We make handling machines for metalworking shops and sell them through dealers, who install and service them. Their customers ask for a floor-mounted six-axis industrial robot arm that loads long, heavy parts into machines.

1. Volume is 4,000 a year. Works cost is at most €26,000 without the controller.
2. It carries 165 kg, with the load's centre up to 200 mm ahead of the tool face and 150 mm off its axis. Reach is 2,655 mm from the base's turning axis to the wrist centre.
3. Travel: base at least 330° in all, wrist bend ±110°, tool roll ±300°.
4. Speed: main axes 100°/s, wrist 150°/s, tool roll 220°/s. Half a turn of the base, fully loaded and stretched out, takes at most 2.5 s.
5. Repeatability is ±0.1 mm.
6. The straight wrist, rolling, enters a round opening of 400 mm.
7. The arm weighs at most 1,300 kg, without whatever spreads its load on the floor or serves to lift it. It stands on plain concrete within 1.35 m square. A fork truck moves it, with tines up to 150 x 60 mm.
8. It works three shifts in coolant mist and metal dust.
9. The tool face follows ISO 9409-1-125-6-M10. Air at 6 bar, a 24 V supply and six signal lines reach the upper arm.
10. It runs from our existing cabinet: 400 V, three servo outputs of 20 A (50 A peak) and three of 7 A (17 A peak), 90 V brakes, serial absolute encoders.
11. If the control fails, the lifting axes are caught past their ends of travel without breaking a main part.
12. A dealer can change any motor on site, and find its zero again, with hand tools and a hoist.
13. We turn, mill, grind bores and shafts, cut gears (no flank grinding), harden, laser-cut, bend, weld and paint. Suppliers offer castings of all kinds, forgings, extrusions, mouldings, springs, rubber and sintered parts, drives and bearings.

---

**What the load asks of each joint**

The load weighs 165 x 9.81 = 1,619 N. Its centre lies up to 460 mm from the wrist centre: 435 ahead, with a flange 235 mm out, and 150 aside. The wrist's bend and roll axes, J5 and J4, must therefore hold 1,619 x 0.46 = 745 N m, plus the hand's own weight. The tool roll, J6, must hold 243 N m.

The links are 1,075 mm for the lower arm and 1,280 mm for the forearm, which sits 225 mm above the elbow. The shoulder stands 312 mm ahead of the base axis. With the arm leaning 76° forward, reach is 312 + 1,075 sin 76° + √(1,280² + 225²) = 2,655 mm.

**Holding up the arm**

Stretched out, the load alone puts 1,619 x 2.80 = 4,530 N m on the shoulder, J2. The links add about 4,800, by estimate. A 20 A motor gives about 30 N m, so through 203 to 1 and 85% efficiency J2 has 5,180 N m. It needs help.

A counterweight 0.6 m behind the joint would weigh 5,400 / (9.81 x 0.6) = 920 kg, which the mass limit rules out. A spring balancer does the same work. Its rod pulls on a pin 190 mm from J2, at dead centre when the arm is upright. Three nested springs of 84 N/mm together pull 14 kN there. At 76° the rod has come out 177 mm, so the pull is 29 kN on a lever of 189 mm, or about 5,400 N m. The worst remainder comes at a lean of about 30° with the forearm level: about 4,900 N m, by estimate. That is only 5% under the rating, less than the estimate may be out, so it isn't shown to hold. The links' weights must be worked out from the castings; if they come out higher, J2 needs stiffer springs or a higher ratio. The balancer also lets J2 use the same motor as J1 and J3, which serves the cost aim.

**Shoulder and elbow from one side**

The lower arm is bolted to its reducers from one side, about 185 mm left of the middle plane. The balancer pulls in that same plane. The motors lie on the joint axes to the right, keyed straight into the reducers. The price is a twist in the arm of 1,619 x 0.185 = 300 N m.

The elbow motor could sit at the shoulder and work through a parallel rod. Carried at the elbow instead, its 25 kg cost J2 about 255 N m. The rod would cost a further link with its bearings, so the motor rides along. J3 needs about 4,300 N m, of which the load makes 2,840. It has 30 x 187 x 0.85 = 4,770, on a reducer rated at 4,900.

**A wrist that enters the opening**

A wrist motor with its cap is 232 mm long. Set on the bend axis, beside the wrist's housings, it would stand far outside a 400 mm circle. All three wrist motors therefore sit behind a gearbox at the elbow and drive nested shafts through the forearm. No cable enters the wrist, so J4 and J6 can turn ±360°.

Spurs of 35 and 59 teeth and reducers of 79 to 1 give J4 and J5 10 x 133 x 0.8 = 1,065 N m, which the reducers limit to 1,000. J6 passes through three mitre and spur pairs of equal teeth to a 54 to 1 reducer rated at 490 N m. The inner shaft is 24 mm thick. Over 706 mm between bearings its critical speed is about 5,800 rpm, and it runs at 2,400.

**Turning the base with cables inside**

J1's reducer is hollow, and a fixed pipe with an 84 mm bore leads the cables up through it. The motor stands 180 mm to the side and drives a 96-tooth gear with 24 teeth, for 176 to 1 in all. A motor on the axis would save this gear pair, but it would push the cables outside, where coolant and swarf reach them. Two bundles rise free for 0.62 m and take the ±185° as twist, about 300° a metre.

Peak torque is 75 x 176 x 0.85 = 11,200 N m. The load's inertia is 165 x 3.11² = 1,600 kg m², and the links add about 1,200. J1 reaches 130°/s in about 0.6 s, and half a turn takes about 2.0 s.

**Gears without flank grinding**

Hardening warps teeth, and this shop can't grind them afterwards. The spurs and the J5 mitres are therefore cut last, in 42CrMo4 that is already tempered. J6's four small mitres need a hard case. They are case-hardened 16MnCr5, with seats ground true to the finished teeth.

**Castings, sheet and bar**

Base, turret, lower arm, elbow, wrist housings and balancer case are sand-cast in ductile iron. At 4,000 a year patterns pay, and a welded turret would need many plates, jigs and stress relief. Cores leave walls of 13 mm in the lower arm, 17 in the elbow's beam and 20 in the turret's box. Machined faces carry 4 mm of stock, and drafted sides slope by 1.5° or more.

The forearm is A356-T6, because iron is 2.6 times as heavy and sits far out. Its tube is 134 mm outside with a 10 mm wall, and sees about 17 MPa under the resting load. Encoder caps are moulded. The balancer's rear cover, the panel and the brackets are cut from sheet.

**Standing on concrete and being moved**

Hard braking tips the foot with about 20 kN m, by estimate. Robot, plate and load hold down only 15.8 kN x 0.6 m = 9.5 kN m, so the 1,200 mm steel plate is anchored. Two bolt-on pockets with openings of 175 x 75 mm take the tines, about 940 mm apart. They sit at opposite corners, so the arm must be folded over the base for a lift. Even then the robot rests on one diagonal and can tip, so all four corners need a pocket.

**Running past the end**

J2 and J3 meet steel cups, 40 mm outside with a 4 mm wall, that fold at about 120 kN and are then replaced. On J2 they work over 8° at 245 mm radius: 120 kN x 34 mm = 4.1 kJ. J1 has only pads for an optional stop.

**Bought parts, cables and service**

Motors come in two sizes, reducers in six. The pilots of all motors, and of all reducers but J4's, have O-rings, and lip seals close the joints. The harness is clamped on both sides of each joint it crosses. An air hose and an eight-core cable end at a bracket under the elbow.

Assembly goes upward: plate, base, J1 reducer, turret, J2 and lower arm. The balancer is closed in a guarded press and pinned with the arm upright. Elbow, forearm with its shafts, and wrist follow. The J1 motor is the last of the motors to go on, because it stands in front of cable clamps. Two jacking screws free the balancer's pin. Every motor comes off from outside once the arm is supported. A pointer on each axis finds the right motor turn, and the encoder count on record gives the place within it, as long as the encoder is the same.

**Check against the brief**

- Load: met on torque at the wrist, by calculation; the supplier must confirm the reducers' main bearings. Not shown at J2, with about 4,900 of 5,180 N m, nor at J3, with about 4,300 of 4,770, until the links' weights are known.
- Reach: met, 2,655 mm.
- Travel: met, with 370°, ±125° and ±360°.
- Speed: met by gearing at 4,000 rpm, with 115°/s or more on the main axes, 180 on the wrist and 260 on the tool. Half a turn in about 2.0 s is to be tested. Peak torques are 1.8 to 2.5 times the reducers' ratings, so the supplier must confirm them.
- Repeatability: to be tested. Turret and elbow may each give over 1 mm at the tool at J1's peak, which costs settling time.
- Opening: met. The wrist sweeps about 335 mm.
- Mass: met, at 1,090 kg budgeted. The castings may add some 80 kg.
- Floor: met on size, 1,200 mm square. Its hold on plain concrete isn't shown: the pull on the eight anchors, and the grade and depth of concrete they need, must be worked out for the 20 kN m.
- Fork truck: not met yet. The tines fit, but the robot can tip; the lift is to be tested.
- Mist, dust and three shifts: to be tested. Life isn't shown either; it has to be calculated for the reducers, the bearings and the balancer's springs, which cycle with every stroke of J2.
- Tool face, air and signals: met, with six M10 on 125 mm, an 8 mm hose, and eight cores for 24 V, 0 V and six signals.
- Cabinet: met, with three motors at 20 A and three at 7 A, all with 90 V brakes and serial absolute encoders.
- Overrun: not met. With the load far out, J2 carries about 3.3 kJ at 100°/s, which the cups cover. At its full 115°/s it carries 4.4 kJ, which they don't. Gravity and motor torque come on top: (3,900 + 12,900) N m x 0.14 rad = 2.4 kJ, too much at either speed. J2's cups must take 6.8 kJ, or 200 kN over 34 mm; lugs, arm, turret and J2's main bearings, which take the same push, have to be worked out for that, and J3's cups likewise.
- Motor change: met in the layout. Zero: not met with a new motor, whose encoder has a count of its own. Each axis needs a close-fitting pin that sets its links at zero; a motor change is then to be tried.
- Cost: not costed, so the €26,000 stays open until parts and work are priced. The balancer, two motor sizes, sand castings and unground gears serve it.
- First wrist bodies are to be sectioned at the J5 flange, where the iron may leave a small void.

Fork truck, overrun and zero hold up the release: the model that follows has none of their changes yet. The sums still owed on J2 and J3, anchors, life and cost hold up the release too.

design.py (build123d, millimetres) builds the pieces and their assembly, and ends with product, the parts list, where each made piece names the folder of its shop programs. Its other words: bodies: what moves as one, the first standing still; joins: how the copies of a body hold; joints: a tree, each at 0 in the pose drawn; loops: pins that close a linkage; couples: gears, screws, belts and cables; springs: their two ends; order: each copy with the way it comes from, and how far; show: about six seconds of the product at work; stands: false if it is held, hung or bolted down; mounted: what a wall, door or bench holds; yearly: how many are made in a year; spec: the ratings, loads, sizes and flows of such a product; drives: what moves each axis; tools: tool points with their payload; harnesses: wires and cables with their ends, holds and runs, cut to length. Part 1 of 5:

FILE: design.py
"""Six-axis industrial robot with a spring balancer: 165 kg payload, 2655 mm reach."""

import math
from collections import namedtuple
from functools import cache

from build123d import *


# ---------------------------------------------------------------- axes and pose
# In each link's frame x points forward, y to the robot's left and z up.
PLATE_SIDE, PLATE_T = 1200, 32
J2_X, J2_Z = 312, 670
ARM_LENGTH, FOREARM_RISE, FOREARM_LENGTH, FLANGE_X = 1075, 225, 1280, 235
POSE = {"J1": -90, "J2": 10, "J3": -10, "J4": 0, "J5": 30, "J6": 0}
# J3 is the hinge between the two arms. The controller counts it from the horizontal, -132 to 180 (312 degrees), with J2's share.
# J2 and J3 have stops beyond their ranges; J1 turns more than a full circle; its stop is an option, for which base and turret have pads
RANGE = {"J1": (-185, 185), "J2": (-60, 76), "J3": (-80, 180), "J4": (-360, 360), "J5": (-125, 125), "J6": (-360, 360)}

# ---------------------------------------------------------------- shop standards
STOCK = 4  # on the machined faces of castings
DRAFT = 1.5
SLIP, TIGHT, BEARING_FIT, SPIGOT_PLAY = 0.04, 0.03, 0.012, 0.2  # off or on a shaft's diameter
PILOT_FIT = 0.02  # off the spigots of motors and reducers: h6 in H7
RING_FIT = 0.02  # off the bore that takes a bearing's outer ring: N7. Each bearing is pressed by one ring only
SHIM_T, NIP = 0.5, 0.1  # a shim's middle size, picked at assembly; how far a clamped ring stands proud
LEAD_IN, EDGE_BREAK = 0.5, 0.4
# Flat joints without an O-ring (carrier faces, J4 case, gear cover) get flange sealant, and fixed screws thread locker; neither is drawn
COARSE = {4: 0.7, 5: 0.8, 6: 1, 8: 1.25, 10: 1.5, 12: 1.75, 16: 2, 20: 2.5}
CAP_HEAD = {4: (7, 3), 5: (8.5, 4), 6: (10, 5), 8: (13, 6), 10: (16, 8), 12: (18, 10), 16: (24, 14), 20: (30, 17)}  # ISO 4762: head, key
CLEARANCE = {4: 4.5, 5: 5.5, 6: 6.6, 8: 9, 10: 11, 12: 13.5, 16: 17.5, 20: 24}
DRILL_POINT = 0.3  # of the diameter

Key = namedtuple("Key", "width height length shaft_depth hub_depth")  # DIN 6885 A
MAIN_KEY, WRIST_KEY, SHAFT_KEY = Key(10, 8, 50, 5, 3.3), Key(8, 7, 36, 4, 3.3), Key(6, 6, 16, 3.5, 2.8)

X, Y, Z = Vector(1, 0, 0), Vector(0, 1, 0), Vector(0, 0, 1)
UP, DOWN = (Align.CENTER, Align.CENTER, Align.MIN), (Align.CENTER, Align.CENTER, Align.MAX)


# ---------------------------------------------------------------- places, sketches and machined features
def on(x, y, z, up=Z):
    """A place whose z axis points along up."""
    return Plane((x, y, z), x_dir=Y if abs(up.X) > 0.9 else X, z_dir=up).location


def polar(radius, angle):
    return radius * math.cos(math.radians(angle)), radius * math.sin(math.radians(angle))


def even(count, first=0):
    return tuple(first + 360 * k / count for k in range(count))


def grouped(middles, count, pitch):
    return tuple(middle + pitch * (k - (count - 1) / 2) for middle in middles for k in range(count))


def ring(place, pcd, angles, z=0):
    return [place * Pos(*polar(pcd / 2, angle), z) for angle in angles]


def lifted(places, z):
    return [place * Pos(0, 0, z) for place in places]


FLIP = Rot(180, 0, 0)


def side_plane(y):
    """Sketches on it are drawn in x and z; it faces the robot's right."""
    return Plane.XZ.offset(-y)


def outline(corners, plane=Plane.XY):
    """A closed outline through corners (u, v), or (u, v, radius) where they are rounded."""
    clockwise = sum(a[0] * b[1] - a[1] * b[0] for a, b in zip(corners, corners[1:] + corners[:1])) < 0
    with BuildSketch(plane) as sketch:
        Polygon(*[corner[:2] for corner in corners[::-1 if clockwise else 1]], align=None)
        for u, v, radius in (corner for corner in corners if len(corner) == 3):
            fillet(sketch.vertices().sort_by_distance((u, v, 0))[0], radius)
    return sketch.sketch


def wrapped(circles, plane=Plane.XY):
    """The outline of a band laid anticlockwise round circles (u, v, radius); a negative radius is a hollow."""
    normals = [math.degrees(math.atan2(b[1] - a[1], b[0] - a[0]) - math.acos((a[2] - b[2]) / math.dist(a[:2], b[:2])))
               for a, b in zip(circles, circles[1:] + circles[:1])]
    rim = lambda circle, angle: Vector(circle[:2]) + Vector(polar(circle[2], angle))
    with BuildSketch(plane) as sketch:
        with BuildLine():
            for k, circle in enumerate(circles):
                start, end = normals[k - 1], normals[k]
                sweep = (end - start) % 360 - 360 * (circle[2] < 0)
                ThreePointArc(rim(circle, start), rim(circle, start + sweep / 2), rim(circle, end))
                Line(rim(circle, end), rim(circles[(k + 1) % len(circles)], end))
        make_face()
    return sketch.sketch


def pad(place, length, width, radius):
    with BuildSketch(place) as sketch:
        RectangleRounded(length, width, radius)
    return sketch.sketch


def spun(profile, place=Location()):
    """A profile of (radius, z) corners revolved about the place's z axis."""
    with BuildPart() as body:
        revolve(outline(profile, Plane.XZ), Axis.Z)
    return body.part.moved(place)


def ribs(place, angles, profile, thickness):
    """Radial ribs with rounded edges, from a profile of (radius, z) corners."""
    with BuildPart() as rib:
        extrude(outline(profile, Plane.XZ), thickness / 2, both=True)
        fillet(rib.edges().filter_by(Plane.XZ), 4)
    return [rib.part.moved(place * Rot(0, 0, angle)) for angle in angles]


def blend(radius):
    """Rounds the corners where the last feature meets the part that is being built."""
    fillet(edges(Select.NEW), radius)


def stepped(start, outside, inside=()):
    """The profile of a turned piece: steps (diameter, end) from start on, outside and inside, with a lead-in on each outer corner."""
    def side(steps):
        starts = [start, *(end for _, end in steps)]
        return [(d / 2, z) for (d, end), begin in zip(steps, starts) for z in (begin, end)]
    return broken(side(outside) + side(inside or [(0, outside[-1][1])])[::-1])


def broken(profile):
    """The anticlockwise profile with its square outer corners chamfered."""
    out = []
    for before, here, after in zip(profile[-1:] + profile, profile, profile[1:] + profile[:1]):
        a, b = Vector(here) - Vector(before), Vector(after) - Vector(here)
        if here[0] and min(a.length, b.length) > 2.2 * LEAD_IN and a.normalized().cross(b.normalized()).Z > 0.999 and abs(a.X * a.Y) < 1e-6:
            out += [tuple(Vector(here) - a.normalized() * LEAD_IN)[:2], tuple(Vector(here) + b.normalized() * LEAD_IN)[:2]]
        else:
            out.append(here)
    return out


# A seat is a round machined face, with all metal cleared to a height above it. A bore that fits has a lead-in at the height "fit".
Seat = namedtuple("Seat", "place d height inner fit ground", defaults=(0, 0, False))
# A drilling starts at its place and goes down that place's z axis.
Drilling = namedtuple("Drilling", "place d depth tap thread pitch ream", defaults=(0, 0, 0, False))


def drilled(places, d, depth, ream=False):
    return [Drilling(place, d, depth, ream=ream) for place in places]


def tapped(places, size, thread, depth=None, pitch=None):
    pitch = pitch or COARSE[size]
    return [Drilling(place, round(size - pitch + 0.01, 1), depth or thread + math.ceil(3 * pitch), size, thread, pitch) for place in places]


def grease_ports(places, depth):
    return tapped(places, 10, 10, depth, pitch=1)  # DIN 71412 nipple or DIN 906 plug: both seal on their taper thread


def dowel_holes(places, d):
    return drilled(places, d, DOWEL_LENGTH[d] / 2 + 1, ream=True)


def machine(seats=(), drillings=()):
    """Cuts seats and drillings from the part that is being built."""
    cutters = []
    for seat in seats:
        r, inner = seat.d / 2, seat.inner / 2
        wall = [(r, seat.fit - LEAD_IN), (r + LEAD_IN, seat.fit), (r + LEAD_IN, seat.height)] if seat.fit else [(r, seat.height)]
        cutters.append(spun([(inner, 0), (r, 0), *wall, (inner, seat.height)], seat.place))
    for hole in drillings:
        mouth = [(hole.tap / 2, 0.5), (hole.tap / 2, -hole.thread), (hole.d / 2, -hole.thread)] if hole.tap else [(hole.d / 2, 0.5)]
        cutters.append(spun([(0, 0.5), *mouth, (hole.d / 2, -hole.depth), (0, -hole.depth - DRILL_POINT * hole.d)], hole.place))
    if cutters:
        add(cutters, mode=Mode.SUBTRACT)


# ---------------------------------------------------------------- motors and reducers
# A motor's flange face lies on z = 0, with the shaft up.
Motor = namedtuple("Motor", "flange corner flange_t pilot pcd screw flats diagonal length shaft shaft_length end_screw key dome socket")
MAIN_MOTOR = Motor(174, 20, 20, 114.3, 200, 12, 166, 176, 206, 35, 79, 12, MAIN_KEY, 100, 40)
WRIST_MOTOR = Motor(130, 24, 14, 110, 145, 8, 116, 122, 196, 24, 58, 10, WRIST_KEY, 76, 23)
PILOT_LENGTH, SHOULDER = 6, 8
CAP_WALL, CAP_SKIRT, CAP_HEIGHT, CAP_DRAFT = 2.5, 22, 36, 2

# A reducer's carrier face lies on z = 0, with the unit below it; "front" and "back" are the depths of its case flange.
Reducer = namedtuple("Reducer", "flange body carrier length front back case_screw case_pcd case_angles "
                                "screw pcd angles crank sun hub tail socket bore ratio torque dowel", defaults=(None,))
Dowel = namedtuple("Dowel", "d radius angle")
DOWEL_LENGTH = {8: 16, 10: 24, 16: 40}
# A dowel beside a pilot only clocks its link. Its free half is a diamond, which gives 0.22 mm each way along the line to the pilot
DIAMOND_PLAY, DIAMOND_LAND, DIAMOND_WAIST = 0.1, 0.2, 0.75  # off the diameter; land and waist as shares of it
REDUCERS = {
    "J1": Reducer(510, 440, 400, 150, 74, 134, 12, 476, even(18, 10), 16, 360, grouped((50, 130, 204, 310), 4, 9), 120, 150, 150, 0, 0, 104, 44, 4900, Dowel(16, 180, 90)),
    "J2": Reducer(400, 330, 280, 130, 22, 47, 12, 366, even(18, 10), 16, 210, grouped(even(3, 60), 4, 15), 68, 28, 52, 10, 35, 0, 203, 7000, Dowel(16, 122, 60)),
    "J3": Reducer(325, 270, 230, 110, 21, 44, 12, 298, even(16), 16, 176, grouped(even(3, 60), 4, 16.5), 54, 28, 52, 55, 35, 0, 187, 4900, Dowel(10, 72, 60)),
    "J4": Reducer(215, 186, 180, 74, 6, 70, 8, 199, even(12, 15), 10, 136, grouped(even(3, 60), 3, 22), 57, 78, 78, -1, 66, 53, 79, 1000, Dowel(10, 80, 71)),
    "J5": Reducer(200, 160, 134, 64, 15, 32, 8, 182, even(12, 15), 10, 106, grouped(even(3, 60), 3, 22), 35, 22, 34, -1, 20, 0, 79, 1000, Dowel(10, 34, 60)),
    "J6": Reducer(160, 132, 116, 58, 22, 40, 6, 147, even(12, 15), 8, 102, grouped(even(3, 60), 3, 18), 29, 18, 32, -1, 20, 0, 54, 490, Dowel(8, 51, 94)),
}
RV1, RV2, RV3, RV4, RV5, RV6 = REDUCERS.values()
REGISTER = 4  # depth to which a link takes its reducer's carrier

# Gears are (module, teeth)
J1_PINION, J1_WHEEL = (3, 24), (3, 96)
WRIST_PINION, WRIST_WHEEL, CHEEK_GEAR = (2, 35), (2, 59), (2, 55)
J5_MITRE, CROSS_MITRE, HAND_MITRE = (3.5, 22, 13), (3, 18, 11), (3, 14, 9)
SPLINES = {"J4": (1, 64), "J5": (1, 40), "J6": (1, 16)}  # involute, on the long shafts' front ends
INPUT_SPLINE = (1, 18)  # from each driven mitre into its reducer
BACKLASH = 0.02  # modules, off each gear's teeth


def centres(a, b):
    return a[0] * (a[1] + b[1]) / 2


# ---------------------------------------------------------------- the links' frames, and the drives' places in them
BASE = Pos(0, 0, PLATE_T) * Rot(0, 0, 180)
TURRET = BASE * Rot(0, 0, POSE["J1"])
ARM = TURRET * Pos(J2_X, 0, J2_Z) * Rot(0, POSE["J2"], 0)
ELBOW = ARM * Pos(0, 0, ARM_LENGTH) * Rot(0, -POSE["J3"], 0)
WRIST = ELBOW * Pos(FOREARM_LENGTH, 0, FOREARM_RISE) * Rot(POSE["J4"], 0, 0)
HAND = WRIST * Rot(0, -POSE["J5"], 0)

BASE_TOP, SHOULDER_FACE, ELBOW_FACE, FLARE_FACE, BOWL_FACE, HAND_FACE = 205, 35, 123, 998, -90, 176
J1_CARRIER, J2_CARRIER, J3_CARRIER = BASE_TOP + RV1.back, SHOULDER_FACE + RV2.back, ELBOW_FACE + RV3.back
J5_CARRIER, J6_CARRIER = BOWL_FACE - RV5.back, HAND_FACE + RV6.back
WRIST_ROOT = FLARE_FACE + RV4.back - FOREARM_LENGTH
GEARBOX_BACK, GEARBOX_FRONT, GEARBOX_SIDE = 330, 462, 290
LAY_X = centres(CHEEK_GEAR, CHEEK_GEAR)

ALONG, ACROSS = on(0, 0, 0, X), on(0, 0, 0, Y)  # z along a link's x or y
J2_AXIS = on(J2_X, 0, J2_Z, Y)  # in the turret
HUB, HEAD = ACROSS * Rot(0, 0, 90), on(0, 0, ARM_LENGTH, Y) * Rot(0, 0, -90)  # in the lower arm
J4_AXIS = on(0, 0, FOREARM_RISE, X)  # in the elbow
LAY_AXIS, J6_APEX = on(LAY_X, 0, 0, Y), on(LAY_X, 0, 0, X)  # in the hand

J1_MOTOR_XY, J1_MOTOR_Z = polar(centres(J1_PINION, J1_WHEEL), 258), 480
J2_MOTOR_Y, J3_MOTOR_Y = -80, -10
# A motor's sockets lie on its +x side.
J1_MOTOR = on(*J1_MOTOR_XY, J1_MOTOR_Z, -Z) * Rot(0, 0, 180)
J2_MOTOR = J2_AXIS * Pos(0, 0, J2_MOTOR_Y) * Rot(0, 0, 90)
J3_MOTOR = ACROSS * Pos(0, 0, J3_MOTOR_Y) * Rot(0, 0, 90)
WRIST_MOTORS = {joint: J4_AXIS * Pos(*polar(centres(WRIST_PINION, WRIST_WHEEL), angle), GEARBOX_BACK) * Rot(0, 0, sockets)
                for joint, angle, sockets in (("J4", 225, 180), ("J5", 135, 180), ("J6", 45, 270))}


def motor_screws(place, motor, z=0):
    return ring(place * FLIP, motor.pcd, even(4, 45), z)


def motor_seats(place, motor, wall):
    across = math.ceil(math.sqrt(2) * (motor.flange - 2 * motor.corner)) + 2 * motor.corner + 10
    return [Seat(place * FLIP, across, STOCK + 1), pilot(place * FLIP, -wall, 0, motor.pilot)]


def motor_pad(place, motor, z=0):
    return pad(place * Pos(0, 0, z), motor.flange + 6, motor.flange + 6, 24 if motor is MAIN_MOTOR else 30)


def case_screws(place, rv, z):
    return ring(place, rv.case_pcd, rv.case_angles, z)


def carrier_screws(place, rv, z):
    return ring(place, rv.pcd, rv.angles, z)


def carrier_dowel(face, rv):
    return face * Rot(0, 0, rv.dowel.angle) * Pos(rv.dowel.radius, 0)


def link_dowel_hole(face, rv):
    return dowel_holes([carrier_dowel(face, rv) * FLIP], rv.dowel.d)


def seat(place, z, d, height=STOCK + 1, inner=0):
    return Seat(place * Pos(0, 0, z), d, height, inner)


def bore(place, floor, mouth, d, inner=0):
    return Seat(place * Pos(0, 0, floor), d, mouth - floor + 1, inner, mouth - floor)


def pilot(place, floor, mouth, d, inner=0):
    return bore(place, floor, mouth, d, inner)._replace(ground=True)  # H7; no machine here line-bores these, so they are ground


# ---------------------------------------------------------------- balancer linkage
BALANCER_Y, TRUNNION_X, TRUNNION_Z = 185, -275, 590
CRANK_X, CRANK_Z = polar(190, 187)  # the rod's pin on the lower arm: at its dead centre when the arm stands upright
TRUNNION_AXIS = on(TRUNNION_X, BALANCER_Y, TRUNNION_Z, Y)
CRANK_AXIS = on(CRANK_X, BALANCER_Y, CRANK_Z, Y)
PULL = (TURRET.inverse() * ARM * CRANK_AXIS).position - TRUNNION_AXIS.position
BALANCER = TURRET * Pos(TRUNNION_AXIS.position) * Rot(0, 90 - math.degrees(math.atan2(PULL.Z, PULL.X)), 0)  # z along the rod
ROD_HOME = 402  # trunnion to pin, with the rod right in
ROD = BALANCER * Pos(0, 0, PULL.length - ROD_HOME)
CAN_SIDE, FORK_INSIDE, FORK_OUTSIDE = 149.5, 154, 196  # the balancer's bosses and the turret's arms, from its axis; the pins' shoulders locate it
WALL_LEFT, WALL_RIGHT = BALANCER_Y - FORK_INSIDE - 2, BALANCER_Y - FORK_OUTSIDE
TRUNNIONS = [TRUNNION_AXIS * turn * Pos(0, 0, FORK_OUTSIDE) for turn in (Location(), FLIP)]
TRUNNION_D, TRUNNION_BODY, TRUNNION_PCD, ROD_PIN_D = 45, 60, 76, 40

# ---------------------------------------------------------------- cable clamps: z out of the face, x along the bundle
CLAMP_T, CLAMP_WIDTH, CLAMP_FOOT = 2, 20, 20
BASE_BUNDLE, ARM_BUNDLE, TURRET_BUNDLE, BRANCH_BUNDLE = 30, 28, 22, 16


def clamp_screws(place, bundle, z=0):
    return ring(place, bundle + 2 * CLAMP_T + CLAMP_FOOT + 2, (90, 270), z)


def clamp_holes(places, bundle, depth=None):
    return tapped([screw for place in places for screw in clamp_screws(place, bundle)], 6, 12, depth)


SHELF_TOP, TWIST_CLAMP_Y, TWIST_CLAMP_Z, PEDESTAL_RIGHT, BEAM_RIGHT = 378, -24, 660, -60, 28
BASE_CLAMP = on(-310, -40, 86, -X)  # on a web that faces the panel's opening
# The two bundles that twist in J1 rise on beside the turret's wall, to the turret clamp and the first wall clamp.
TURRET_CLAMP, *WALL_CLAMPS = [on(x, TWIST_CLAMP_Y, TWIST_CLAMP_Z, -Y) * Rot(0, 0, 90) for x in (30, -54)] + [on(-160, WALL_RIGHT, 570, -Y) * Rot(0, 0, 80)]
BRANCH_CLAMP = on(116, PEDESTAL_RIGHT, 545, -Y)
# Between the riser clamps the harness lies on the shelf, at the foot of the turret's left arm and beside the balancer's swing
RISER_CLAMPS = [on(x, y, SHELF_TOP) * Rot(0, 0, 40) for x, y in ((-105, 295), (145, 332))]
ARM_CLAMPS = [on(x, y, z, Y) * Rot(0, 0, turn) for x, y, z, turn in ((-45, 332, 215, -90), (24, 280, 600, -90), (0, 272, 910, -110))]
ELBOW_CLAMPS = [on(222, 94, 195) * Rot(0, 0, -90), on(205, BEAM_RIGHT, 75, -Y) * Rot(0, 0, -90)]

# ---------------------------------------------------------------- overrun stops
# A cup of soft steel folds at about 120 kN, and is changed after a blow. The links have room to run on by 8 degrees at J2, and by 4 at J3
CUP_D, CUP_WALL, CUP_FLOOR, J2_CUP, J3_CUP, OVERRUN = 40, 4, 6, 75, 32, 1
STOP_RADIUS, STOP_ANGLE, STOP_Y, STOP_HALF = 198, 15, 112, 24  # the lower arm's lug at J3
SADDLE_FACE = STOP_Y + CUP_D / 2

# ---------------------------------------------------------------- zero marks, all
# A pointer on one link reaches across the joint to a scale on the next, which is glued on when the axis is first gauged at zero.
# One motor turn is 5 to 9 mm on a scale, so the marks find the turn again, and the encoder's count on record the place in it.
POINTER_T, POINTER_REACH, BASE_POINTER_REACH, POINTER_SCREWS = 2, 52, 145, [Pos(0, y) for y in (-6, 6)]
SCALE_T, SCALE_WIDTH, SCALE_LENGTH, MARK_GAP = 1, 12, 24, 2


def zero_mark(axis, angle, radius, z, way):
    """Under the pointer's tip: z out of the pads, and x along the axis toward the scale."""
    return axis * Rot(0, 0, angle) * Plane((radius, 0, z), x_dir=Z * way, z_dir=X).location


def pointer_foot(mark, reach=POINTER_REACH):
    return mark * Pos(-reach, 0)


def scale_seat(mark):
    return mark * Pos(MARK_GAP + SCALE_WIDTH / 2, 0, POINTER_T - SCALE_T)


def mark_pad(place, height):
    extrude(pad(place, SCALE_WIDTH, SCALE_LENGTH + 4, 2), -height, taper=-6)


def mark_rib(place, foot):
    """A pad on a drafted side, run on down to the height of its foot so that the pattern draws."""
    top = place * Pos(SCALE_WIDTH / 2 + 1, 0) * Rot(0, 90 - DRAFT, 0) * Pos(10, 0)
    extrude(pad(top, 20, SCALE_LENGTH + 4, 2), foot - top.position.Z, taper=-DRAFT)


def pointer_holes(foot):
    return tapped([foot * screw for screw in POINTER_SCREWS], 4, 7, 9)


# Each stands in the frame of the link that its axis turns, at zero.
J1_MARK = zero_mark(Location(), 330, 263, 338, 1) * Rot(0, DRAFT, 0)
J2_MARK, J3_MARK = zero_mark(ACROSS, -20, 207, SHOULDER_FACE + 1, -1), zero_mark(ACROSS, -4, 180, SADDLE_FACE + SCALE_T + MARK_GAP, -1)
J4_MARK = zero_mark(ALONG, 0, 121, WRIST_ROOT + 7, 1)
J5_MARK, J6_MARK = zero_mark(ACROSS, 210, 101, J5_CARRIER + REGISTER + MARK_GAP, -1), zero_mark(ALONG, 180, 81, J6_CARRIER + 3, 1)
BASE_POINTER, FOREARM_POINTER = pointer_foot(J1_MARK, BASE_POINTER_REACH), Pos(0, 0, FOREARM_LENGTH) * ALONG.inverse() * pointer_foot(J4_MARK)
ELBOW_SCALE, CHEEK_SCALE = J3_MARK * Pos(MARK_GAP + SCALE_T, 0, 4) * Rot(0, -90, 0), scale_seat(J5_MARK) * Rot(0, DRAFT, 0)
WRIST_SCALE = scale_seat(J4_MARK) * Pos(-2, 0, -7)  # under the pointer's tip, clear of the cutter that faces the J4 screws' seat
ARM_POINTERS = [pointer_foot(J2_MARK), Pos(0, 0, ARM_LENGTH) * pointer_foot(J3_MARK)]


# ---------------------------------------------------------------- base
FOOT_LENGTH, FOOT_WIDTH, FOOT_TOP, FOOT_SEAT = 630, 600, 38, 35
BOX_BACK, BOX_WIDTH, BOX_TOP, BASE_WALL, BASE_CEILING = -470, 330, 182, 15, 166
DECK_Z, PIPE_D, PIPE_BORE, PIPE_BOTTOM = 179, 100, 84, 148
POST_X, POST_TOP = 262, 170
BASE_BOLTS = [Pos(i * x, j * y, FOOT_SEAT) for x, y in ((280, 205), (164, 267)) for i in (1, -1) for j in (1, -1)]
PANEL = on(BOX_BACK, 0, STOCK, -X) * Rot(0, 0, 180) * Rot(-DRAFT, 0, 0) * Pos(0, 85)
PANEL_SCREWS = [Pos(x, y) for x in (-134, 0, 134) for y in (-68, 68)]
FORK_PLACES = [Rot(0, 0, turn) * on(-POST_X, 4 - FOOT_WIDTH / 2, STOCK, -Y) * Rot(-DRAFT, 0, 0) * Pos(0, 105) for turn in (0, 180)]
FORK_SCREWS = [Pos(-28, -42), *(Pos(28, y) for y in (-42, 14, 44))]
BASE_PORT, BASE_EARTH = on(260.5, 0, 186, X), BASE_CLAMP * Pos(0, -51)
BASE_TOP_R = 258
J1_STOP_PAD, J1_STOP_SIZE = Pos(-345, 0, 198), (80, 120, 14)
BASE_EYES = [Pos(x, j * y, FOOT_TOP) for x, y in ((292, 120), (-115, 286)) for j in (1, -1)]


@cache
def base_form():
    with BuildPart() as form:
        extrude(pad(Pos(0, 0, STOCK), FOOT_LENGTH, FOOT_WIDTH, 16), FOOT_TOP - STOCK, taper=DRAFT)
        add(spun([(0, STOCK), (288, STOCK), (282, 120, 80), (259, 180, 40), (BASE_TOP_R, BASE_TOP + STOCK),
                  (216, BASE_TOP + STOCK), (214, DECK_Z + STOCK), (0, DECK_Z + STOCK)]))
        blend(6)
        with BuildPart() as box:
            extrude(pad(Pos(BOX_BACK + 130, 0, STOCK), 260, BOX_WIDTH, 16), BOX_TOP - STOCK, taper=DRAFT)
            fillet(box.edges().group_by(Axis.Z)[-1], 12)
        blend(5)
        extrude(pad(J1_STOP_PAD * Pos(0, 0, STOCK), *J1_STOP_SIZE), -24, taper=-3)
        blend(5)
        for i in (1, -1):
            for j in (1, -1):
                with BuildPart() as post:  # a corner post with its rib
                    corners = [(POST_X - 48, FOOT_WIDTH / 2 - 4, 12), (POST_X + 48, FOOT_WIDTH / 2 - 4, 14), (POST_X + 48, 252, 12),
                               (272, 252, 10), (180, 156), (156, 180), (POST_X - 48, 240, 10)]
                    extrude(outline([(i * x, j * y, *r) for x, y, *r in corners], Plane.XY.offset(STOCK)), POST_TOP - STOCK, taper=DRAFT)
                    fillet(post.edges().group_by(Axis.Z)[-1], 6)
                blend(3)
        with Locations(*lifted(BASE_BOLTS, -FOOT_SEAT - STOCK)):
            Cone(29, 30, 2 * STOCK, align=UP)
        mark_rib(BASE_POINTER, 140)
    return form.part


@cache
def base_core():
    with BuildPart() as core:
        add(spun([(0, -40), (268, -40), (270, STOCK), (265, 116, 60), (246, BASE_CEILING, 12), (72, BASE_CEILING, 6), (68, PIPE_BOTTOM, 4),
                  (46, PIPE_BOTTOM), (44, BASE_TOP + 20), (0, BASE_TOP + 20)]))
        with BuildPart() as tunnel:
            floor = pad(Pos(BOX_BACK + BASE_WALL + 140, 0, STOCK), 280, BOX_WIDTH - 2 * BASE_WALL, 16)
            extrude(floor, BASE_CEILING - STOCK - 2, taper=DRAFT)
            extrude(floor, -40, taper=3)
        with Locations(PANEL):
            Box(244, 112, 2 * BASE_WALL + 10)
        extrude(pad(BASE_CLAMP * Pos(0, -24), 30, 140, 8), -22, mode=Mode.SUBTRACT)
    return core.part


BASE_SEATS = [*(seat(bolt * FLIP, FOOT_SEAT, 64, STOCK + 1) for bolt in BASE_BOLTS), *(seat(bolt, 0, 38, 8) for bolt in BASE_BOLTS),
              seat(Location(), BASE_TOP, RV1.flange + 12, inner=420), pilot(Location(), DECK_Z + STOCK + 2, BASE_TOP, RV1.body, inner=390),
              seat(Location(), DECK_Z + 2, 124), bore(Location(), PIPE_BOTTOM - 1, DECK_Z + 2, PIPE_D), seat(J1_STOP_PAD, 0, 140)]
BASE_HOLES = [*drilled(BASE_BOLTS, CLEARANCE[20], FOOT_SEAT + 2), *tapped(case_screws(Location(), RV1, BASE_TOP), 12, 23),
              *tapped([PANEL * screw for screw in PANEL_SCREWS], 6, 18),
              *tapped([fork * screw for fork in FORK_PLACES for screw in FORK_SCREWS], 12, 24),
              *tapped(BASE_EYES, 8, 16, FOOT_TOP), *clamp_holes([BASE_CLAMP], BASE_BUNDLE), *grease_ports([BASE_PORT], 50), *tapped([BASE_EARTH], 6, 11, 13),
              *tapped([J1_STOP_PAD * Pos(x, y) for x in (-22, 22) for y in (-42, 42)], 16, 20, 24), *pointer_holes(BASE_POINTER)]


def make_base():
    with BuildPart() as base:
        add(base_form())
        add(base_core(), mode=Mode.SUBTRACT)
        machine(BASE_SEATS, BASE_HOLES)
    return base.part


# ---------------------------------------------------------------- turret
TABLE_R, TABLE_BOTTOM, TABLE_SEAT, DOME_TOP, GEAR_ROOM_TOP = 260, J1_CARRIER - REGISTER, 376, 400, 378
RING_R, J2_PAD_R, RING_RIBS = 205, 132, (160, 195, 240, 285, 330, 15, 60, 110)
LUG_ANGLE, LUG_RADIUS, LUG_HALF, LUG_WIDTH = 23, 245, 34, 62
J2_STOPS = [Pos(J2_X, 0, J2_Z) * Rot(0, LUG_ANGLE + end + way * OVERRUN, 0) * on(way * (LUG_HALF + J2_CUP), 0, LUG_RADIUS, X * -way)
            for end, way in zip(RANGE["J2"], (-1, 1))]
STOP_LUGS = [[(170, 0), (-30, 0, 10), (-30, 40, 14), (20, 54, 30), (170, 40)], [(245, 0), (-30, 0, 10), (-30, 40, 20), (150, 76, 60), (245, 76)]]  # inward and back from each cup's foot
PEDESTAL_WALL, PEDESTAL_WINDOW = 20, on(60, -14, 470, X)  # the core's print passes the rear wall, on the line about which J1 bends it
GUARD_Y = -78
GUARD_SCREWS = [on(x, GUARD_Y, z, -Y) for x, z in ((-204, 625), (-232, 505))]
TURRET_PORTS = [Pos(70, -90, DOME_TOP), J2_AXIS * FLIP * Pos(*polar(158, 150), 66)]
TURRET_EYES = [Pos(-110, 300, SHELF_TOP), Pos(60, 300, SHELF_TOP), Pos(110, -252, 396), Pos(138, -225, 396)]
WALL_EYES = [on(x, WALL_RIGHT, z, -Y) for x, z in ((-130, 675), (20, 735), (60, 580))]
PIPE_SEAL_Z = GEAR_ROOM_TOP + 14
DOME_HOLLOW, DOME_HOLLOW_SIZE = Pos(-30, 150, GEAR_ROOM_TOP + 10), (90, 130, 20)  # the balancer's flange dips into it when the arm leans back


def stop_corners(place, way, corners):
    """Corners (inward, back) from a stop's face, in the side view of its link."""
    return [(*tuple((place * Pos(0, way * inward, -back)).position)[::2], *radius) for inward, back, *radius in corners]


def pedestal(corners, inset, radius):
    """The box under the shoulder ring, which spreads toward the table and has 75 MPa at J1's peak: a side view, drawn through its rear view."""
    right = [(-88, 340), (PEDESTAL_RIGHT, 500, 150), (PEDESTAL_RIGHT, 760)]
    left = [(WALL_LEFT + 4, 760), (WALL_LEFT + 4, 456, 60), (84, 340)]
    with BuildPart() as box:
        extrude(outline(corners, side_plane(100)), 200)
        extrude(outline([(y + inset, *rest) for y, *rest in right] + [(y - inset, *rest) for y, *rest in left], Plane.YZ), 500, mode=Mode.INTERSECT)
        band = [face for face in box.faces() if abs(face.normal_at().Y) < 0.01]
        fillet([edge for face in band for edge in face.edges() if abs((edge % 0.5).Y) < 0.9], radius)
    return box.part


@cache
def turret_form():
    with BuildPart() as form:
        add(spun([(0, TABLE_BOTTOM - STOCK), (212, TABLE_BOTTOM - STOCK), (214, TABLE_BOTTOM + 1), (TABLE_R, TABLE_BOTTOM + 1, 4), (TABLE_R - 1, 360, 8),
                  (208, 368, 6), (202, TABLE_SEAT + STOCK, 5), (166, TABLE_SEAT + STOCK), (160, DOME_TOP, 10), (0, DOME_TOP)]))
        with BuildPart(mode=Mode.SUBTRACT) as hollow:
            extrude(pad(DOME_HOLLOW, *DOME_HOLLOW_SIZE), 20, taper=-45)
            fillet(hollow.edges().group_by(Axis.Z)[0], 8)
        add(pedestal([(86, 344, 14), (232, 344, 14), (300, 440, 60), (400, 520, 20), (J2_X, 700, 20), (86, 700, 40)], 0, 12))
        blend(8)
        with BuildPart() as wall:  # the balancer's right arm
            extrude(outline([(-205, 350), (200, 350), (J2_X, 740), (96, 740), (50, 780, 20), (-180, 692, 14), (-196, 660, 14),
                             (TRUNNION_X - 20, TRUNNION_Z + 40), (TRUNNION_X - 25, TRUNNION_Z - 40), (-215, 430, 80)], side_plane(WALL_LEFT)), WALL_LEFT - WALL_RIGHT)
            extrude(pad(on(-5, 60, 430, -Y), 200, 210, 55), 100, mode=Mode.SUBTRACT)
            fillet(wall.edges().filter_by(Plane.XZ), 6)
        blend(3)
        add(spun([(0, J2_MOTOR_Y - STOCK), (J2_PAD_R, J2_MOTOR_Y - STOCK), (136, -66, 6), (178, -66, 12), (184, -36, 6), (RING_R - 2, -30, 12),
                  (RING_R, SHOULDER_FACE + STOCK), (0, SHOULDER_FACE + STOCK)], J2_AXIS))
        blend(4)
        add(ribs(J2_AXIS, RING_RIBS, [(120, -20), (120, -79), (184, -72, 12), (RING_R - 6, -14)], 18))
        blend(3)
        for stop, way, corners, root in zip(J2_STOPS, (-1, 1), STOP_LUGS, (2, 5)):
            with BuildPart() as lug:
                extrude(outline(stop_corners(stop, way, corners), Plane.XZ), LUG_WIDTH / 2, both=True)
                fillet(lug.edges().filter_by(Plane.XZ), 6)
            blend(root)
        with BuildPart() as shelf:
            extrude(outline([(-160, 160), (-140, BALANCER_Y + FORK_OUTSIDE - 8, 20), (200, BALANCER_Y + FORK_OUTSIDE - 8, 50), (218, 100), (0, 190)],
                            Plane.XY.offset(346)), SHELF_TOP - 346)
            fillet(shelf.edges().filter_by(Plane.XY), 6)
        with BuildPart() as left_arm:
            extrude(wrapped([(TRUNNION_X, TRUNNION_Z, 50), (-135, 362, 22), (70, 364, 24), (-30, 560, -130)],
                            side_plane(BALANCER_Y + FORK_OUTSIDE - 4)), FORK_OUTSIDE - FORK_INSIDE - 6)
            fillet(left_arm.edges().filter_by(Plane.XZ), 8)
        blend(12)
        add([spun([(0, FORK_INSIDE - FORK_OUTSIDE), (60, FORK_INSIDE - FORK_OUTSIDE, 5), (58, STOCK, 8), (0, STOCK)], trunnion) for trunnion in TRUNNIONS])
        blend(5)
        with Locations((*J1_MOTOR_XY, 350)):  # the J1 motor's tower
            Cone(68, 78, J1_MOTOR_Z - 370, align=UP)
        with BuildPart() as tower_top:
            extrude(motor_pad(J1_MOTOR, MAIN_MOTOR, -STOCK), 32)
            fillet(tower_top.edges().group_by(Axis.Z)[0], 8)
        blend(5)
        with BuildPart() as dog:  # takes the striker of the optional J1 stop
            with Locations((110, -233, 342)):
                Box(84, 84, 54, align=UP)
            fillet(dog.edges(), 8)
        blend(5)
        with BuildPart():  # posts for the cable guard, and pads for the clamps
            with Locations(*GUARD_SCREWS):
                Cone(13, 10, WALL_RIGHT - GUARD_Y + 8, align=DOWN)
            for clamp, bundle in ((TURRET_CLAMP, TURRET_BUNDLE), (WALL_CLAMPS[0], ARM_BUNDLE)):
                extrude(pad(clamp, 24, bundle + 46, 8), -24, taper=-3)
        blend(5)
        mark_pad(scale_seat(J1_MARK), 14)
        mark_pad(Pos(J2_X, 0, J2_Z) * scale_seat(J2_MARK), 8)
    return form.part


@cache
def turret_core():
    with BuildPart() as core:
        add(spun([(0, 300), (152, 300), (152, GEAR_ROOM_TOP, 4), (53, GEAR_ROOM_TOP), (53, 420), (0, 420)]))
        with Locations((*J1_MOTOR_XY, 346)):
            Cylinder(52, 160, align=UP)
        add(spun([(0, -100), (52, -100), (52, -52), (168, -52, 3), (168, 17), (161, 17), (161, 70), (0, 70)], J2_AXIS))
        add(pedestal([(106, DOME_TOP + 2, 12), (244, DOME_TOP + 2, 12), (290, 466, 12), (170, 510, 190), (106, 640, 10)], PEDESTAL_WALL, 8))
        extrude(pad(PEDESTAL_WINDOW, 32, 56, 15), 60)
        with Locations(*TRUNNIONS):
            Cylinder(TRUNNION_BODY / 2 - STOCK, 100)
    return core.part


TURRET_SEATS = [seat(FLIP, -TABLE_BOTTOM, 432, inner=296), pilot(FLIP, -J1_CARRIER, -TABLE_BOTTOM, RV1.carrier, inner=296)._replace(height=2 * STOCK + 1),
                bore(FLIP, -PIPE_SEAL_Z, -GEAR_ROOM_TOP, 120),
                *motor_seats(J1_MOTOR, MAIN_MOTOR, 10),
                seat(J2_AXIS, SHOULDER_FACE, 2 * RING_R + 4, inner=316), pilot(J2_AXIS, 16, SHOULDER_FACE, RV2.body, inner=280),
                seat(J2_MOTOR * FLIP, 0, 276, inner=96), motor_seats(J2_MOTOR, MAIN_MOTOR, 29)[1],
                *(cut for trunnion in TRUNNIONS for cut in (seat(trunnion, 0, 120), pilot(trunnion, FORK_INSIDE - FORK_OUTSIDE - 1, 0, TRUNNION_BODY)))]
TABLE_SPOTS = [seat(screw, 0, 29, 8) for screw in carrier_screws(Location(), RV1, TABLE_SEAT)]
TURRET_HOLES = [*drilled(carrier_screws(Location(), RV1, TABLE_SEAT + STOCK), CLEARANCE[16], 42),
                *tapped(case_screws(J2_AXIS * Rot(0, 0, 90), RV2, SHOULDER_FACE), 12, 23),
                *tapped(motor_screws(J1_MOTOR, MAIN_MOTOR), 12, 32), *tapped(motor_screws(J2_MOTOR, MAIN_MOTOR), 12, 18, 21),
                *tapped([screw for trunnion in TRUNNIONS for screw in ring(trunnion, TRUNNION_PCD, even(4, 45))], 8, 18),
                *tapped(J2_STOPS, 10, 16), *tapped(GUARD_SCREWS, 8, 16), *tapped(TURRET_EYES, 8, 16, 62), *tapped(WALL_EYES, 8, 16, 42),
                *tapped([Pos(J2_X, -12, J2_Z) * Rot(0, -10, 0) * Pos(0, 0, RING_R)], 16, 20),
                *clamp_holes([TURRET_CLAMP], TURRET_BUNDLE), *clamp_holes([BRANCH_CLAMP], BRANCH_BUNDLE), *clamp_holes(WALL_CLAMPS + RISER_CLAMPS, ARM_BUNDLE),
                *grease_ports(TURRET_PORTS[:1], 24), *grease_ports(TURRET_PORTS[1:], 15), *link_dowel_hole(Pos(0, 0, J1_CARRIER), RV1),
                *tapped([on(x, -275, 368, -Y) for x in (88, 132)], 12, 20)]


def make_turret():
    with BuildPart() as turret:
        add(turret_form())
        add(turret_core(), mode=Mode.SUBTRACT)
        machine(TURRET_SEATS + TABLE_SPOTS, TURRET_HOLES)
    return turret.part


# ---------------------------------------------------------------- lower arm
ARM_WALL = 13
HUB_R, HUB_LEFT, HUB_SEAT, HUB_RECESS = 160, 302, 112, 132
HEAD_R, HEAD_LEFT, HEAD_SEAT, HEAD_RECESS = 160, 262, 207, 116
CLEVIS_GAP, CLEVIS_WIDTH = 72, 140  # the rod holds its eye clear of both ears
# The arm's back is hollowed further than its front: it clears the balancer and the J6 motor while a stop cup folds.
ARM_SIDE = [(0, 0, HUB_R), (405, 250, -300), (898, 728, -800), (0, ARM_LENGTH, HEAD_R), (-882, 690, -800), (-398, 255, -310)]
ARM_RIGHT = [(84, -180), (84, 170, 150), (54, 300, 250), (62, 490, 600), (114, 790, 500), (155, 895, 150), (155, 1245)]  # y, z, radius
ARM_LEFT = [(HEAD_LEFT, 1245), (HEAD_LEFT, 960, 600), (254, 770, 900), (278, 470, 900), (HUB_LEFT, 240, 600), (HUB_LEFT, -180)]
BOSS_HEIGHT = 36
ARM_PORTS = [HUB * Pos(0, 0, HUB_SEAT + BOSS_HEIGHT), HEAD * Pos(0, 0, HEAD_SEAT + BOSS_HEIGHT)]
J2_LUG, J3_STOP = Rot(0, LUG_ANGLE, 0) * Pos(0, 0, LUG_RADIUS), Pos(0, 0, ARM_LENGTH) * Rot(0, STOP_ANGLE, 0) * Pos(0, STOP_Y, -STOP_RADIUS)
J3_STOPS = [J3_STOP * on(way * STOP_HALF, 0, 0, X * way) for way in (1, -1)]
ARM_EYES = [on(0, 54, 345, -Y), on(0, 123, 825, -Y)]
PIN_SEAT = CRANK_AXIS * Pos(0, 0, CLEVIS_WIDTH / 2 - STOCK) * Rot(0, 0, -90)  # on the left ear, with x toward the pin's keeper
KEEPER_X, KEEPER_SCREWS = 27, [Pos(3, y) for y in (-12, 12)]
KEEPER = PIN_SEAT * Pos(KEEPER_X, 0)


def arm_beam(inset, radius):
    """The arm's side view and rear view, each drawn through the other, with rounded edges."""
    rear = [(y + inset, *rest) for y, *rest in ARM_RIGHT] + [(y - inset, *rest) for y, *rest in ARM_LEFT]
    with BuildPart() as beam:
        extrude(outline(rear, Plane.YZ), HUB_R + 10, both=True, taper=DRAFT)
        extrude(wrapped([(x, z, r - inset) for x, z, r in ARM_SIDE], side_plane(320)), 300, mode=Mode.INTERSECT)
        band = [face for face in beam.faces() if abs(face.normal_at().Y) < 0.01]
        fillet([edge for face in band for edge in face.edges() if abs((edge % 0.5).Y) < 0.9], radius)
    return beam.part


@cache
def arm_form():
    with BuildPart() as form:
        add(arm_beam(0, 20))
        face = J2_CARRIER - REGISTER
        add(spun([(0, face - 8), (RING_R - 2, face - 3), (RING_R - 2, 100, 8), (HUB_R + 2, 106, 14), (HUB_R - 6, 135), (0, 140)], HUB))
        with BuildPart() as clevis:
            extrude(wrapped([(CRANK_X, CRANK_Z, 44), (-85, -100, 25), (-56, 200, 30), (-325, 200, -200)], side_plane(BALANCER_Y + CLEVIS_WIDTH / 2)), CLEVIS_WIDTH)
            fillet(clevis.edges().filter_by(Plane.XZ), 6)
        blend(5)
        with BuildPart() as lug:  # meets the turret's stop cups
            with Locations(J2_LUG * Pos(0, 56)):
                Box(2 * LUG_HALF, 168, LUG_WIDTH)
            fillet(lug.edges(), 8)
        blend(8)
        with BuildPart() as stop:  # carries the J3 stop cups
            extrude(pad(J3_STOP * on(0, -24, 0, Y), 2 * STOP_HALF, 48, 4), 76)
            fillet(stop.edges().group_by(Axis.Y)[0], 3)
        blend(4)
        for clamp in ARM_CLAMPS:
            extrude(pad(clamp, 26, ARM_BUNDLE + 48, 8), -44, taper=-5)
        for foot, height in zip(ARM_POINTERS, (12, 28)):
            mark_pad(foot, height)
    return form.part


def arm_recess(place, radius, floor):
    """The room over a reducer's screws, with three ribs and a boss for the grease ports."""
    with BuildPart() as recess:
        add(spun([(0, floor + BOSS_HEIGHT), (36, floor + BOSS_HEIGHT, 5), (40, floor + 3, 5), (radius, floor + 3, 8), (radius + 3, 350), (0, 350)]))
        for angle in even(3):
            extrude(outline([(20, floor), (radius + 9, floor), (radius + 9, floor + 44), (20, floor + 26)], Plane.XZ.rotated((0, 0, angle))), 7, both=True, mode=Mode.SUBTRACT)
    return recess.part.moved(place)


def grease_room(place, rv, face, floor):
    """The hollow in front of a reducer's gears, inside its ring of screws."""
    radius = rv.pcd / 2 - 27
    return spun([(0, face - 40), (radius, face - 40), (radius, floor - 16, 8), (26, floor - 14, 6), (25, floor + 20, 6), (0, floor + 20)], place)


@cache
def arm_core():
    with BuildPart() as core:
        add(arm_beam(ARM_WALL, 10))
        extrude(pad(on(0, 0, 555, Y), 300, 760, 20), 320, mode=Mode.INTERSECT)
        with Locations(HUB):
            Cylinder(RING_R + 12, 106, align=UP, mode=Mode.SUBTRACT)
        back = J3_CARRIER - REGISTER + ARM_WALL  # the wall keeps its thickness behind the head's machined face
        add(spun([(0, 0), (STOP_RADIUS, 0), (STOP_RADIUS, back - 20), (HEAD_R + 8, back, 20), (0, back)], HEAD), mode=Mode.SUBTRACT)
        with Locations(*ARM_EYES):
            Cone(16, 20, 40, align=DOWN, mode=Mode.SUBTRACT)
        for lug, width in ((J2_LUG, 180), (J3_STOP, 110)):  # a rib behind each stop lug
            extrude(pad(lug * ACROSS, width, 16, 6), 170, mode=Mode.SUBTRACT)
        extrude(pad(Pos(0, 215, 100), 110, 90, 20), 90)
        extrude(pad(Pos(0, 226, 915), 80, 24, 10), 75)
        add(arm_recess(HUB, HUB_RECESS, HUB_SEAT))
        add(arm_recess(HEAD, HEAD_RECESS, HEAD_SEAT))
        add([grease_room(HUB, RV2, J2_CARRIER, HUB_SEAT), grease_room(HEAD, RV3, J3_CARRIER, HEAD_SEAT)])
    return core.part


@cache
def clevis_core():
    with BuildPart() as core:
        extrude(outline([(-260, 135), (-260, -175), (-30, -175), (-30, -120), (-108, 100), (-108, 135)], side_plane(BALANCER_Y + CLEVIS_GAP / 2)), CLEVIS_GAP)
        with Locations(HUB):
            Cylinder(HUB_R - 12, 300, align=UP, mode=Mode.SUBTRACT)
    return core.part


ARM_SEATS = [cut for place, rv, carrier, rim, floor in ((HUB, RV2, J2_CARRIER, RING_R + 3, HUB_SEAT), (HEAD, RV3, J3_CARRIER, HEAD_R + 1, HEAD_SEAT))
             for cut in (seat(place * FLIP, REGISTER - carrier, 2 * rim, 12), pilot(place * FLIP, -carrier, REGISTER - carrier, rv.carrier),
                         *(seat(screw, 0, 1.5 * rv.screw + 5, 5) for screw in carrier_screws(place, rv, floor)))]
ARM_SEATS += [seat(PIN_SEAT * Pos(x, 0), 0, 52, 10) for x in (0, KEEPER_X - 2, KEEPER_X + 8)]
ARM_HOLES = [*drilled(carrier_screws(HUB, RV2, HUB_SEAT), CLEARANCE[16], 32), *drilled(carrier_screws(HEAD, RV3, HEAD_SEAT), CLEARANCE[16], 42),
             *drilled([PIN_SEAT], ROD_PIN_D, CLEVIS_WIDTH - STOCK + 1, ream=True), *tapped([KEEPER * screw for screw in KEEPER_SCREWS], 8, 17),
             *clamp_holes(ARM_CLAMPS, ARM_BUNDLE), *grease_ports(ARM_PORTS, 40), *tapped(ARM_EYES, 16, 24), *tapped(J3_STOPS, 10, 16, 20),
             *(hole for foot in ARM_POINTERS for hole in pointer_holes(foot)),
             *link_dowel_hole(HUB * Pos(0, 0, J2_CARRIER), RV2), *link_dowel_hole(HEAD * Pos(0, 0, J3_CARRIER), RV3)]


def make_lower_arm():
    with BuildPart() as arm:
        add(arm_form())
        add([arm_core(), clevis_core()], mode=Mode.SUBTRACT)
        machine(ARM_SEATS, ARM_HOLES)
    return arm.part


# ---------------------------------------------------------------- elbow housing
# The beam takes a whole quarter of the gearbox. Its left side leans out over the lower arm's sweep: BEAM_LEFT holds at the height of J3
BEAM_LEFT, BEAM_LEAN, BEAM_TOP, BEAM_WALL, WHEEL_ROOM = 100, 10, 198, 17, 69  # 70 MPa at J1's peak, and 120 with J3's on top
CORE_WINDOW, WINDOW_D = on(234, 127, 97, Y), 36  # where the beam is deep; beaded and bored
GEAR_ROOM_BACK, GEAR_ROOM_FRONT, FOREARM_SPIGOT, TAIL_BEARING_Z = 350, 434, 190, 345

ELBOW_RING_R, GEARBOX_FLANGE_R, FOREARM_PCD, FOREARM_ANGLES = 165, 138, 246, even(12, 15)
ELBOW_PORTS = [on(395, GEARBOX_SIDE / 2, FOREARM_RISE, Y), on(425, 10, FOREARM_RISE - GEARBOX_SIDE / 2, -Z)]
J3_PORT = ACROSS * Rot(0, 0, 146) * on(149, 0, 60, X)
ELBOW_EYES = ring(ACROSS, 312, [even(32)[k] for k in (7, 13, 19, 23)], ELBOW_FACE)  # through the ring's rim, to hold it for milling
FOREARM_DOWEL = Pos(FOREARM_PCD / 2, 0, GEARBOX_FRONT)
ELBOW_LUGS = [Rot(0, end + way * OVERRUN, 0) * Pos(0, 0, -ARM_LENGTH) * stop * Pos(0, 0, J3_CUP) * FLIP for stop, end, way in zip(J3_STOPS, RANGE["J3"], (-1, 1))]
USER_BRACKET = on(378, -45, FOREARM_RISE - GEARBOX_SIDE / 2, -Z) * Rot(0, 0, 180)
USER_SCREWS = [Pos(20, y) for y in (-22, 22)]


def gearbox_nose(inset):
    """The gearbox's corners run in toward the forearm's round flange."""
    return spun([(0, 320), (192 - inset, 320), (192 - inset, 362, 60), (139 - inset, GEARBOX_FRONT + 1), (0, GEARBOX_FRONT + 1)], J4_AXIS)


def beam_left(inset):
    return Plane((0, BEAM_LEFT - inset, 0), z_dir=Y.rotate(Axis.X, -BEAM_LEAN))


def elbow_beam(corners, inset, radius):
    """A side view, drawn between the beam's two sides, with rounded edges."""
    with BuildPart() as beam:
        extrude(outline(corners, side_plane(BEAM_RIGHT + inset)), -GEARBOX_SIDE / 2)
        split(bisect_by=beam_left(inset), keep=Keep.BOTTOM)
        fillet(beam.faces().filter_by(lambda face: abs(face.normal_at().Y) > 0.5).edges(), radius)
    return beam.part


@cache
def elbow_form():
    with BuildPart() as form:
        add(spun([(0, 8), (88, 8), (108, 36, 12), (148, 42, 12), (150, 94, 4), (ELBOW_RING_R - 1, 96, 6), (ELBOW_RING_R, ELBOW_FACE + STOCK),
                  (0, ELBOW_FACE + STOCK)], ACROSS))
        add([spun([(0, 0), (12, 0, 8), (13, 36), (0, 36)], boss) for boss in case_screws(ACROSS, RV3, 66)])
        blend(3)
        extrude(motor_pad(J3_MOTOR, MAIN_MOTOR, -STOCK), 58, taper=-DRAFT)
        blend(8)
        add(ribs(ACROSS, even(16)[4:13], [(76, 58), (76, 6), (144, 37, 8), (144, 58)], 12))  # from the motor's seat to the ring's bosses
        with BuildPart():
            add(elbow_beam([(44, -123, 24), (165, -46, 150), (316, 66, 80), (372, 86), (372, BEAM_TOP), (320, BEAM_TOP, 100), (120, 152, 100), (44, 128, 24)], 0, 14))
            with BuildPart() as saddle:  # stands in both ring and beam; each of its horns meets a J3 stop cup
                horns = [stop_corners(place, way, ((52, 0, 6), (-22, 0, 6), (-14, 44, 20), (24, 72, 20))) for place, way in zip(ELBOW_LUGS, (-1, 1))]
                extrude(outline(horns[0] + horns[1][::-1], side_plane(SADDLE_FACE)), 52)
                fillet(saddle.edges().filter_by(Plane.XZ), 4)
            blend(10)
            with Locations(CORE_WINDOW):
                Cone(WINDOW_D / 2 + 14, WINDOW_D / 2 + 10, 22, align=DOWN)
            blend(4)
        with BuildPart() as gearbox:
            extrude(pad(J4_AXIS * Pos(0, 0, GEARBOX_BACK + 3), GEARBOX_SIDE, GEARBOX_SIDE, 45), GEARBOX_FRONT - GEARBOX_BACK - 6)
            fillet(gearbox.edges().group_by(Axis.X)[0], 6)
            add(gearbox_nose(0), mode=Mode.INTERSECT)
        blend(12)
        for motor in WRIST_MOTORS.values():
            extrude(motor_pad(motor, WRIST_MOTOR, -STOCK), 10)
        with Locations(J4_AXIS * Pos(0, 0, GEARBOX_FRONT + STOCK)):
            Cylinder(GEARBOX_FLANGE_R, 10, align=DOWN)
        extrude(pad(ELBOW_CLAMPS[0], 22, ARM_BUNDLE + 46, 8), -32)
        blend(8)
    return form.part


@cache
def elbow_core():
    with BuildPart() as core:
        with BuildPart() as gear_room:
            extrude(pad(J4_AXIS * Pos(0, 0, GEAR_ROOM_BACK), GEARBOX_SIDE - 24, GEARBOX_SIDE - 24, 35), GEAR_ROOM_FRONT - GEAR_ROOM_BACK)
            fillet(gear_room.edges().group_by(Axis.X)[0], 5)
            add(gearbox_nose(12), mode=Mode.INTERSECT)
        with BuildPart(mode=Mode.SUBTRACT):  # the beam's walls run on to the front flange, round a pocket that is open toward the wheels
            with BuildSketch(Plane.YZ.offset(GEAR_ROOM_BACK - 1)):
                with Locations((BEAM_RIGHT, BEAM_TOP)):
                    Rectangle(120, 120, align=(Align.MIN, Align.MAX))
                with Locations((0, FOREARM_RISE)):
                    Circle(WHEEL_ROOM, mode=Mode.SUBTRACT)
            extrude(amount=GEAR_ROOM_FRONT - GEAR_ROOM_BACK + 2)
            with BuildPart(mode=Mode.SUBTRACT) as pocket:  # it leaves a wall under the floor of the forearm's pilot
                with Locations((GEAR_ROOM_BACK + 2, BEAM_RIGHT + BEAM_WALL, BEAM_TOP - BEAM_WALL)):
                    Box(GEAR_ROOM_FRONT - GEAR_ROOM_BACK - 10, 100, 120, align=(Align.MIN, Align.MIN, Align.MAX))
                split(bisect_by=beam_left(BEAM_WALL), keep=Keep.BOTTOM)
                fillet(pocket.edges(), 10)
        with Locations(J4_AXIS * Pos(0, 0, GEAR_ROOM_BACK)):
            Cone(32, 30, 4, align=UP, mode=Mode.SUBTRACT)
        extrude(pad(USER_BRACKET * Pos(24, 0), 28, 64, 6), -20, mode=Mode.SUBTRACT)
        with Locations(J4_AXIS * Pos(0, 0, GEAR_ROOM_FRONT)):
            Cylinder(FOREARM_SPIGOT / 2 - STOCK, 40, align=UP)
        with Locations(*WRIST_MOTORS.values()):
            Cylinder(WRIST_MOTOR.pilot / 2 - STOCK, 44)
        add(spun([(0, -30), (53, -30), (53, 8), (72, 10, 6), (76, 53, 8), (138, 53, 3), (138, 106), (131, 106), (131, 140), (0, 140)], ACROSS))
        extrude(pad(ACROSS * Pos(0, 0, 28), 156, 156, 14), 27)
        add(elbow_beam([(163, -26, 12), (332, 95, 12), (332, 183, 12), (96, 129, 7), (170, 60, 120)], BEAM_WALL, 6))
        with Locations(CORE_WINDOW):
            Cylinder(WINDOW_D / 2 - 3, 70)
    return core.part


ELBOW_SEATS = [seat(ACROSS, ELBOW_FACE, RV3.flange + 18, 10, 250), pilot(ACROSS, 105, ELBOW_FACE, RV3.body, inner=225), *motor_seats(J3_MOTOR, MAIN_MOTOR, 12),
               *(cut for motor in WRIST_MOTORS.values() for cut in motor_seats(motor, WRIST_MOTOR, 21)),
               seat(J4_AXIS, GEARBOX_FRONT, 280, inner=170), pilot(J4_AXIS, GEAR_ROOM_FRONT - 1, GEARBOX_FRONT, FOREARM_SPIGOT, inner=130),
               seat(J4_AXIS, TAIL_BEARING_Z + 7, 66, 3), bore(J4_AXIS, TAIL_BEARING_Z, TAIL_BEARING_Z + 7, 32), seat(J4_AXIS, TAIL_BEARING_Z - 2, 28, 3),
               seat(CORE_WINDOW, -34, WINDOW_D, 35)]
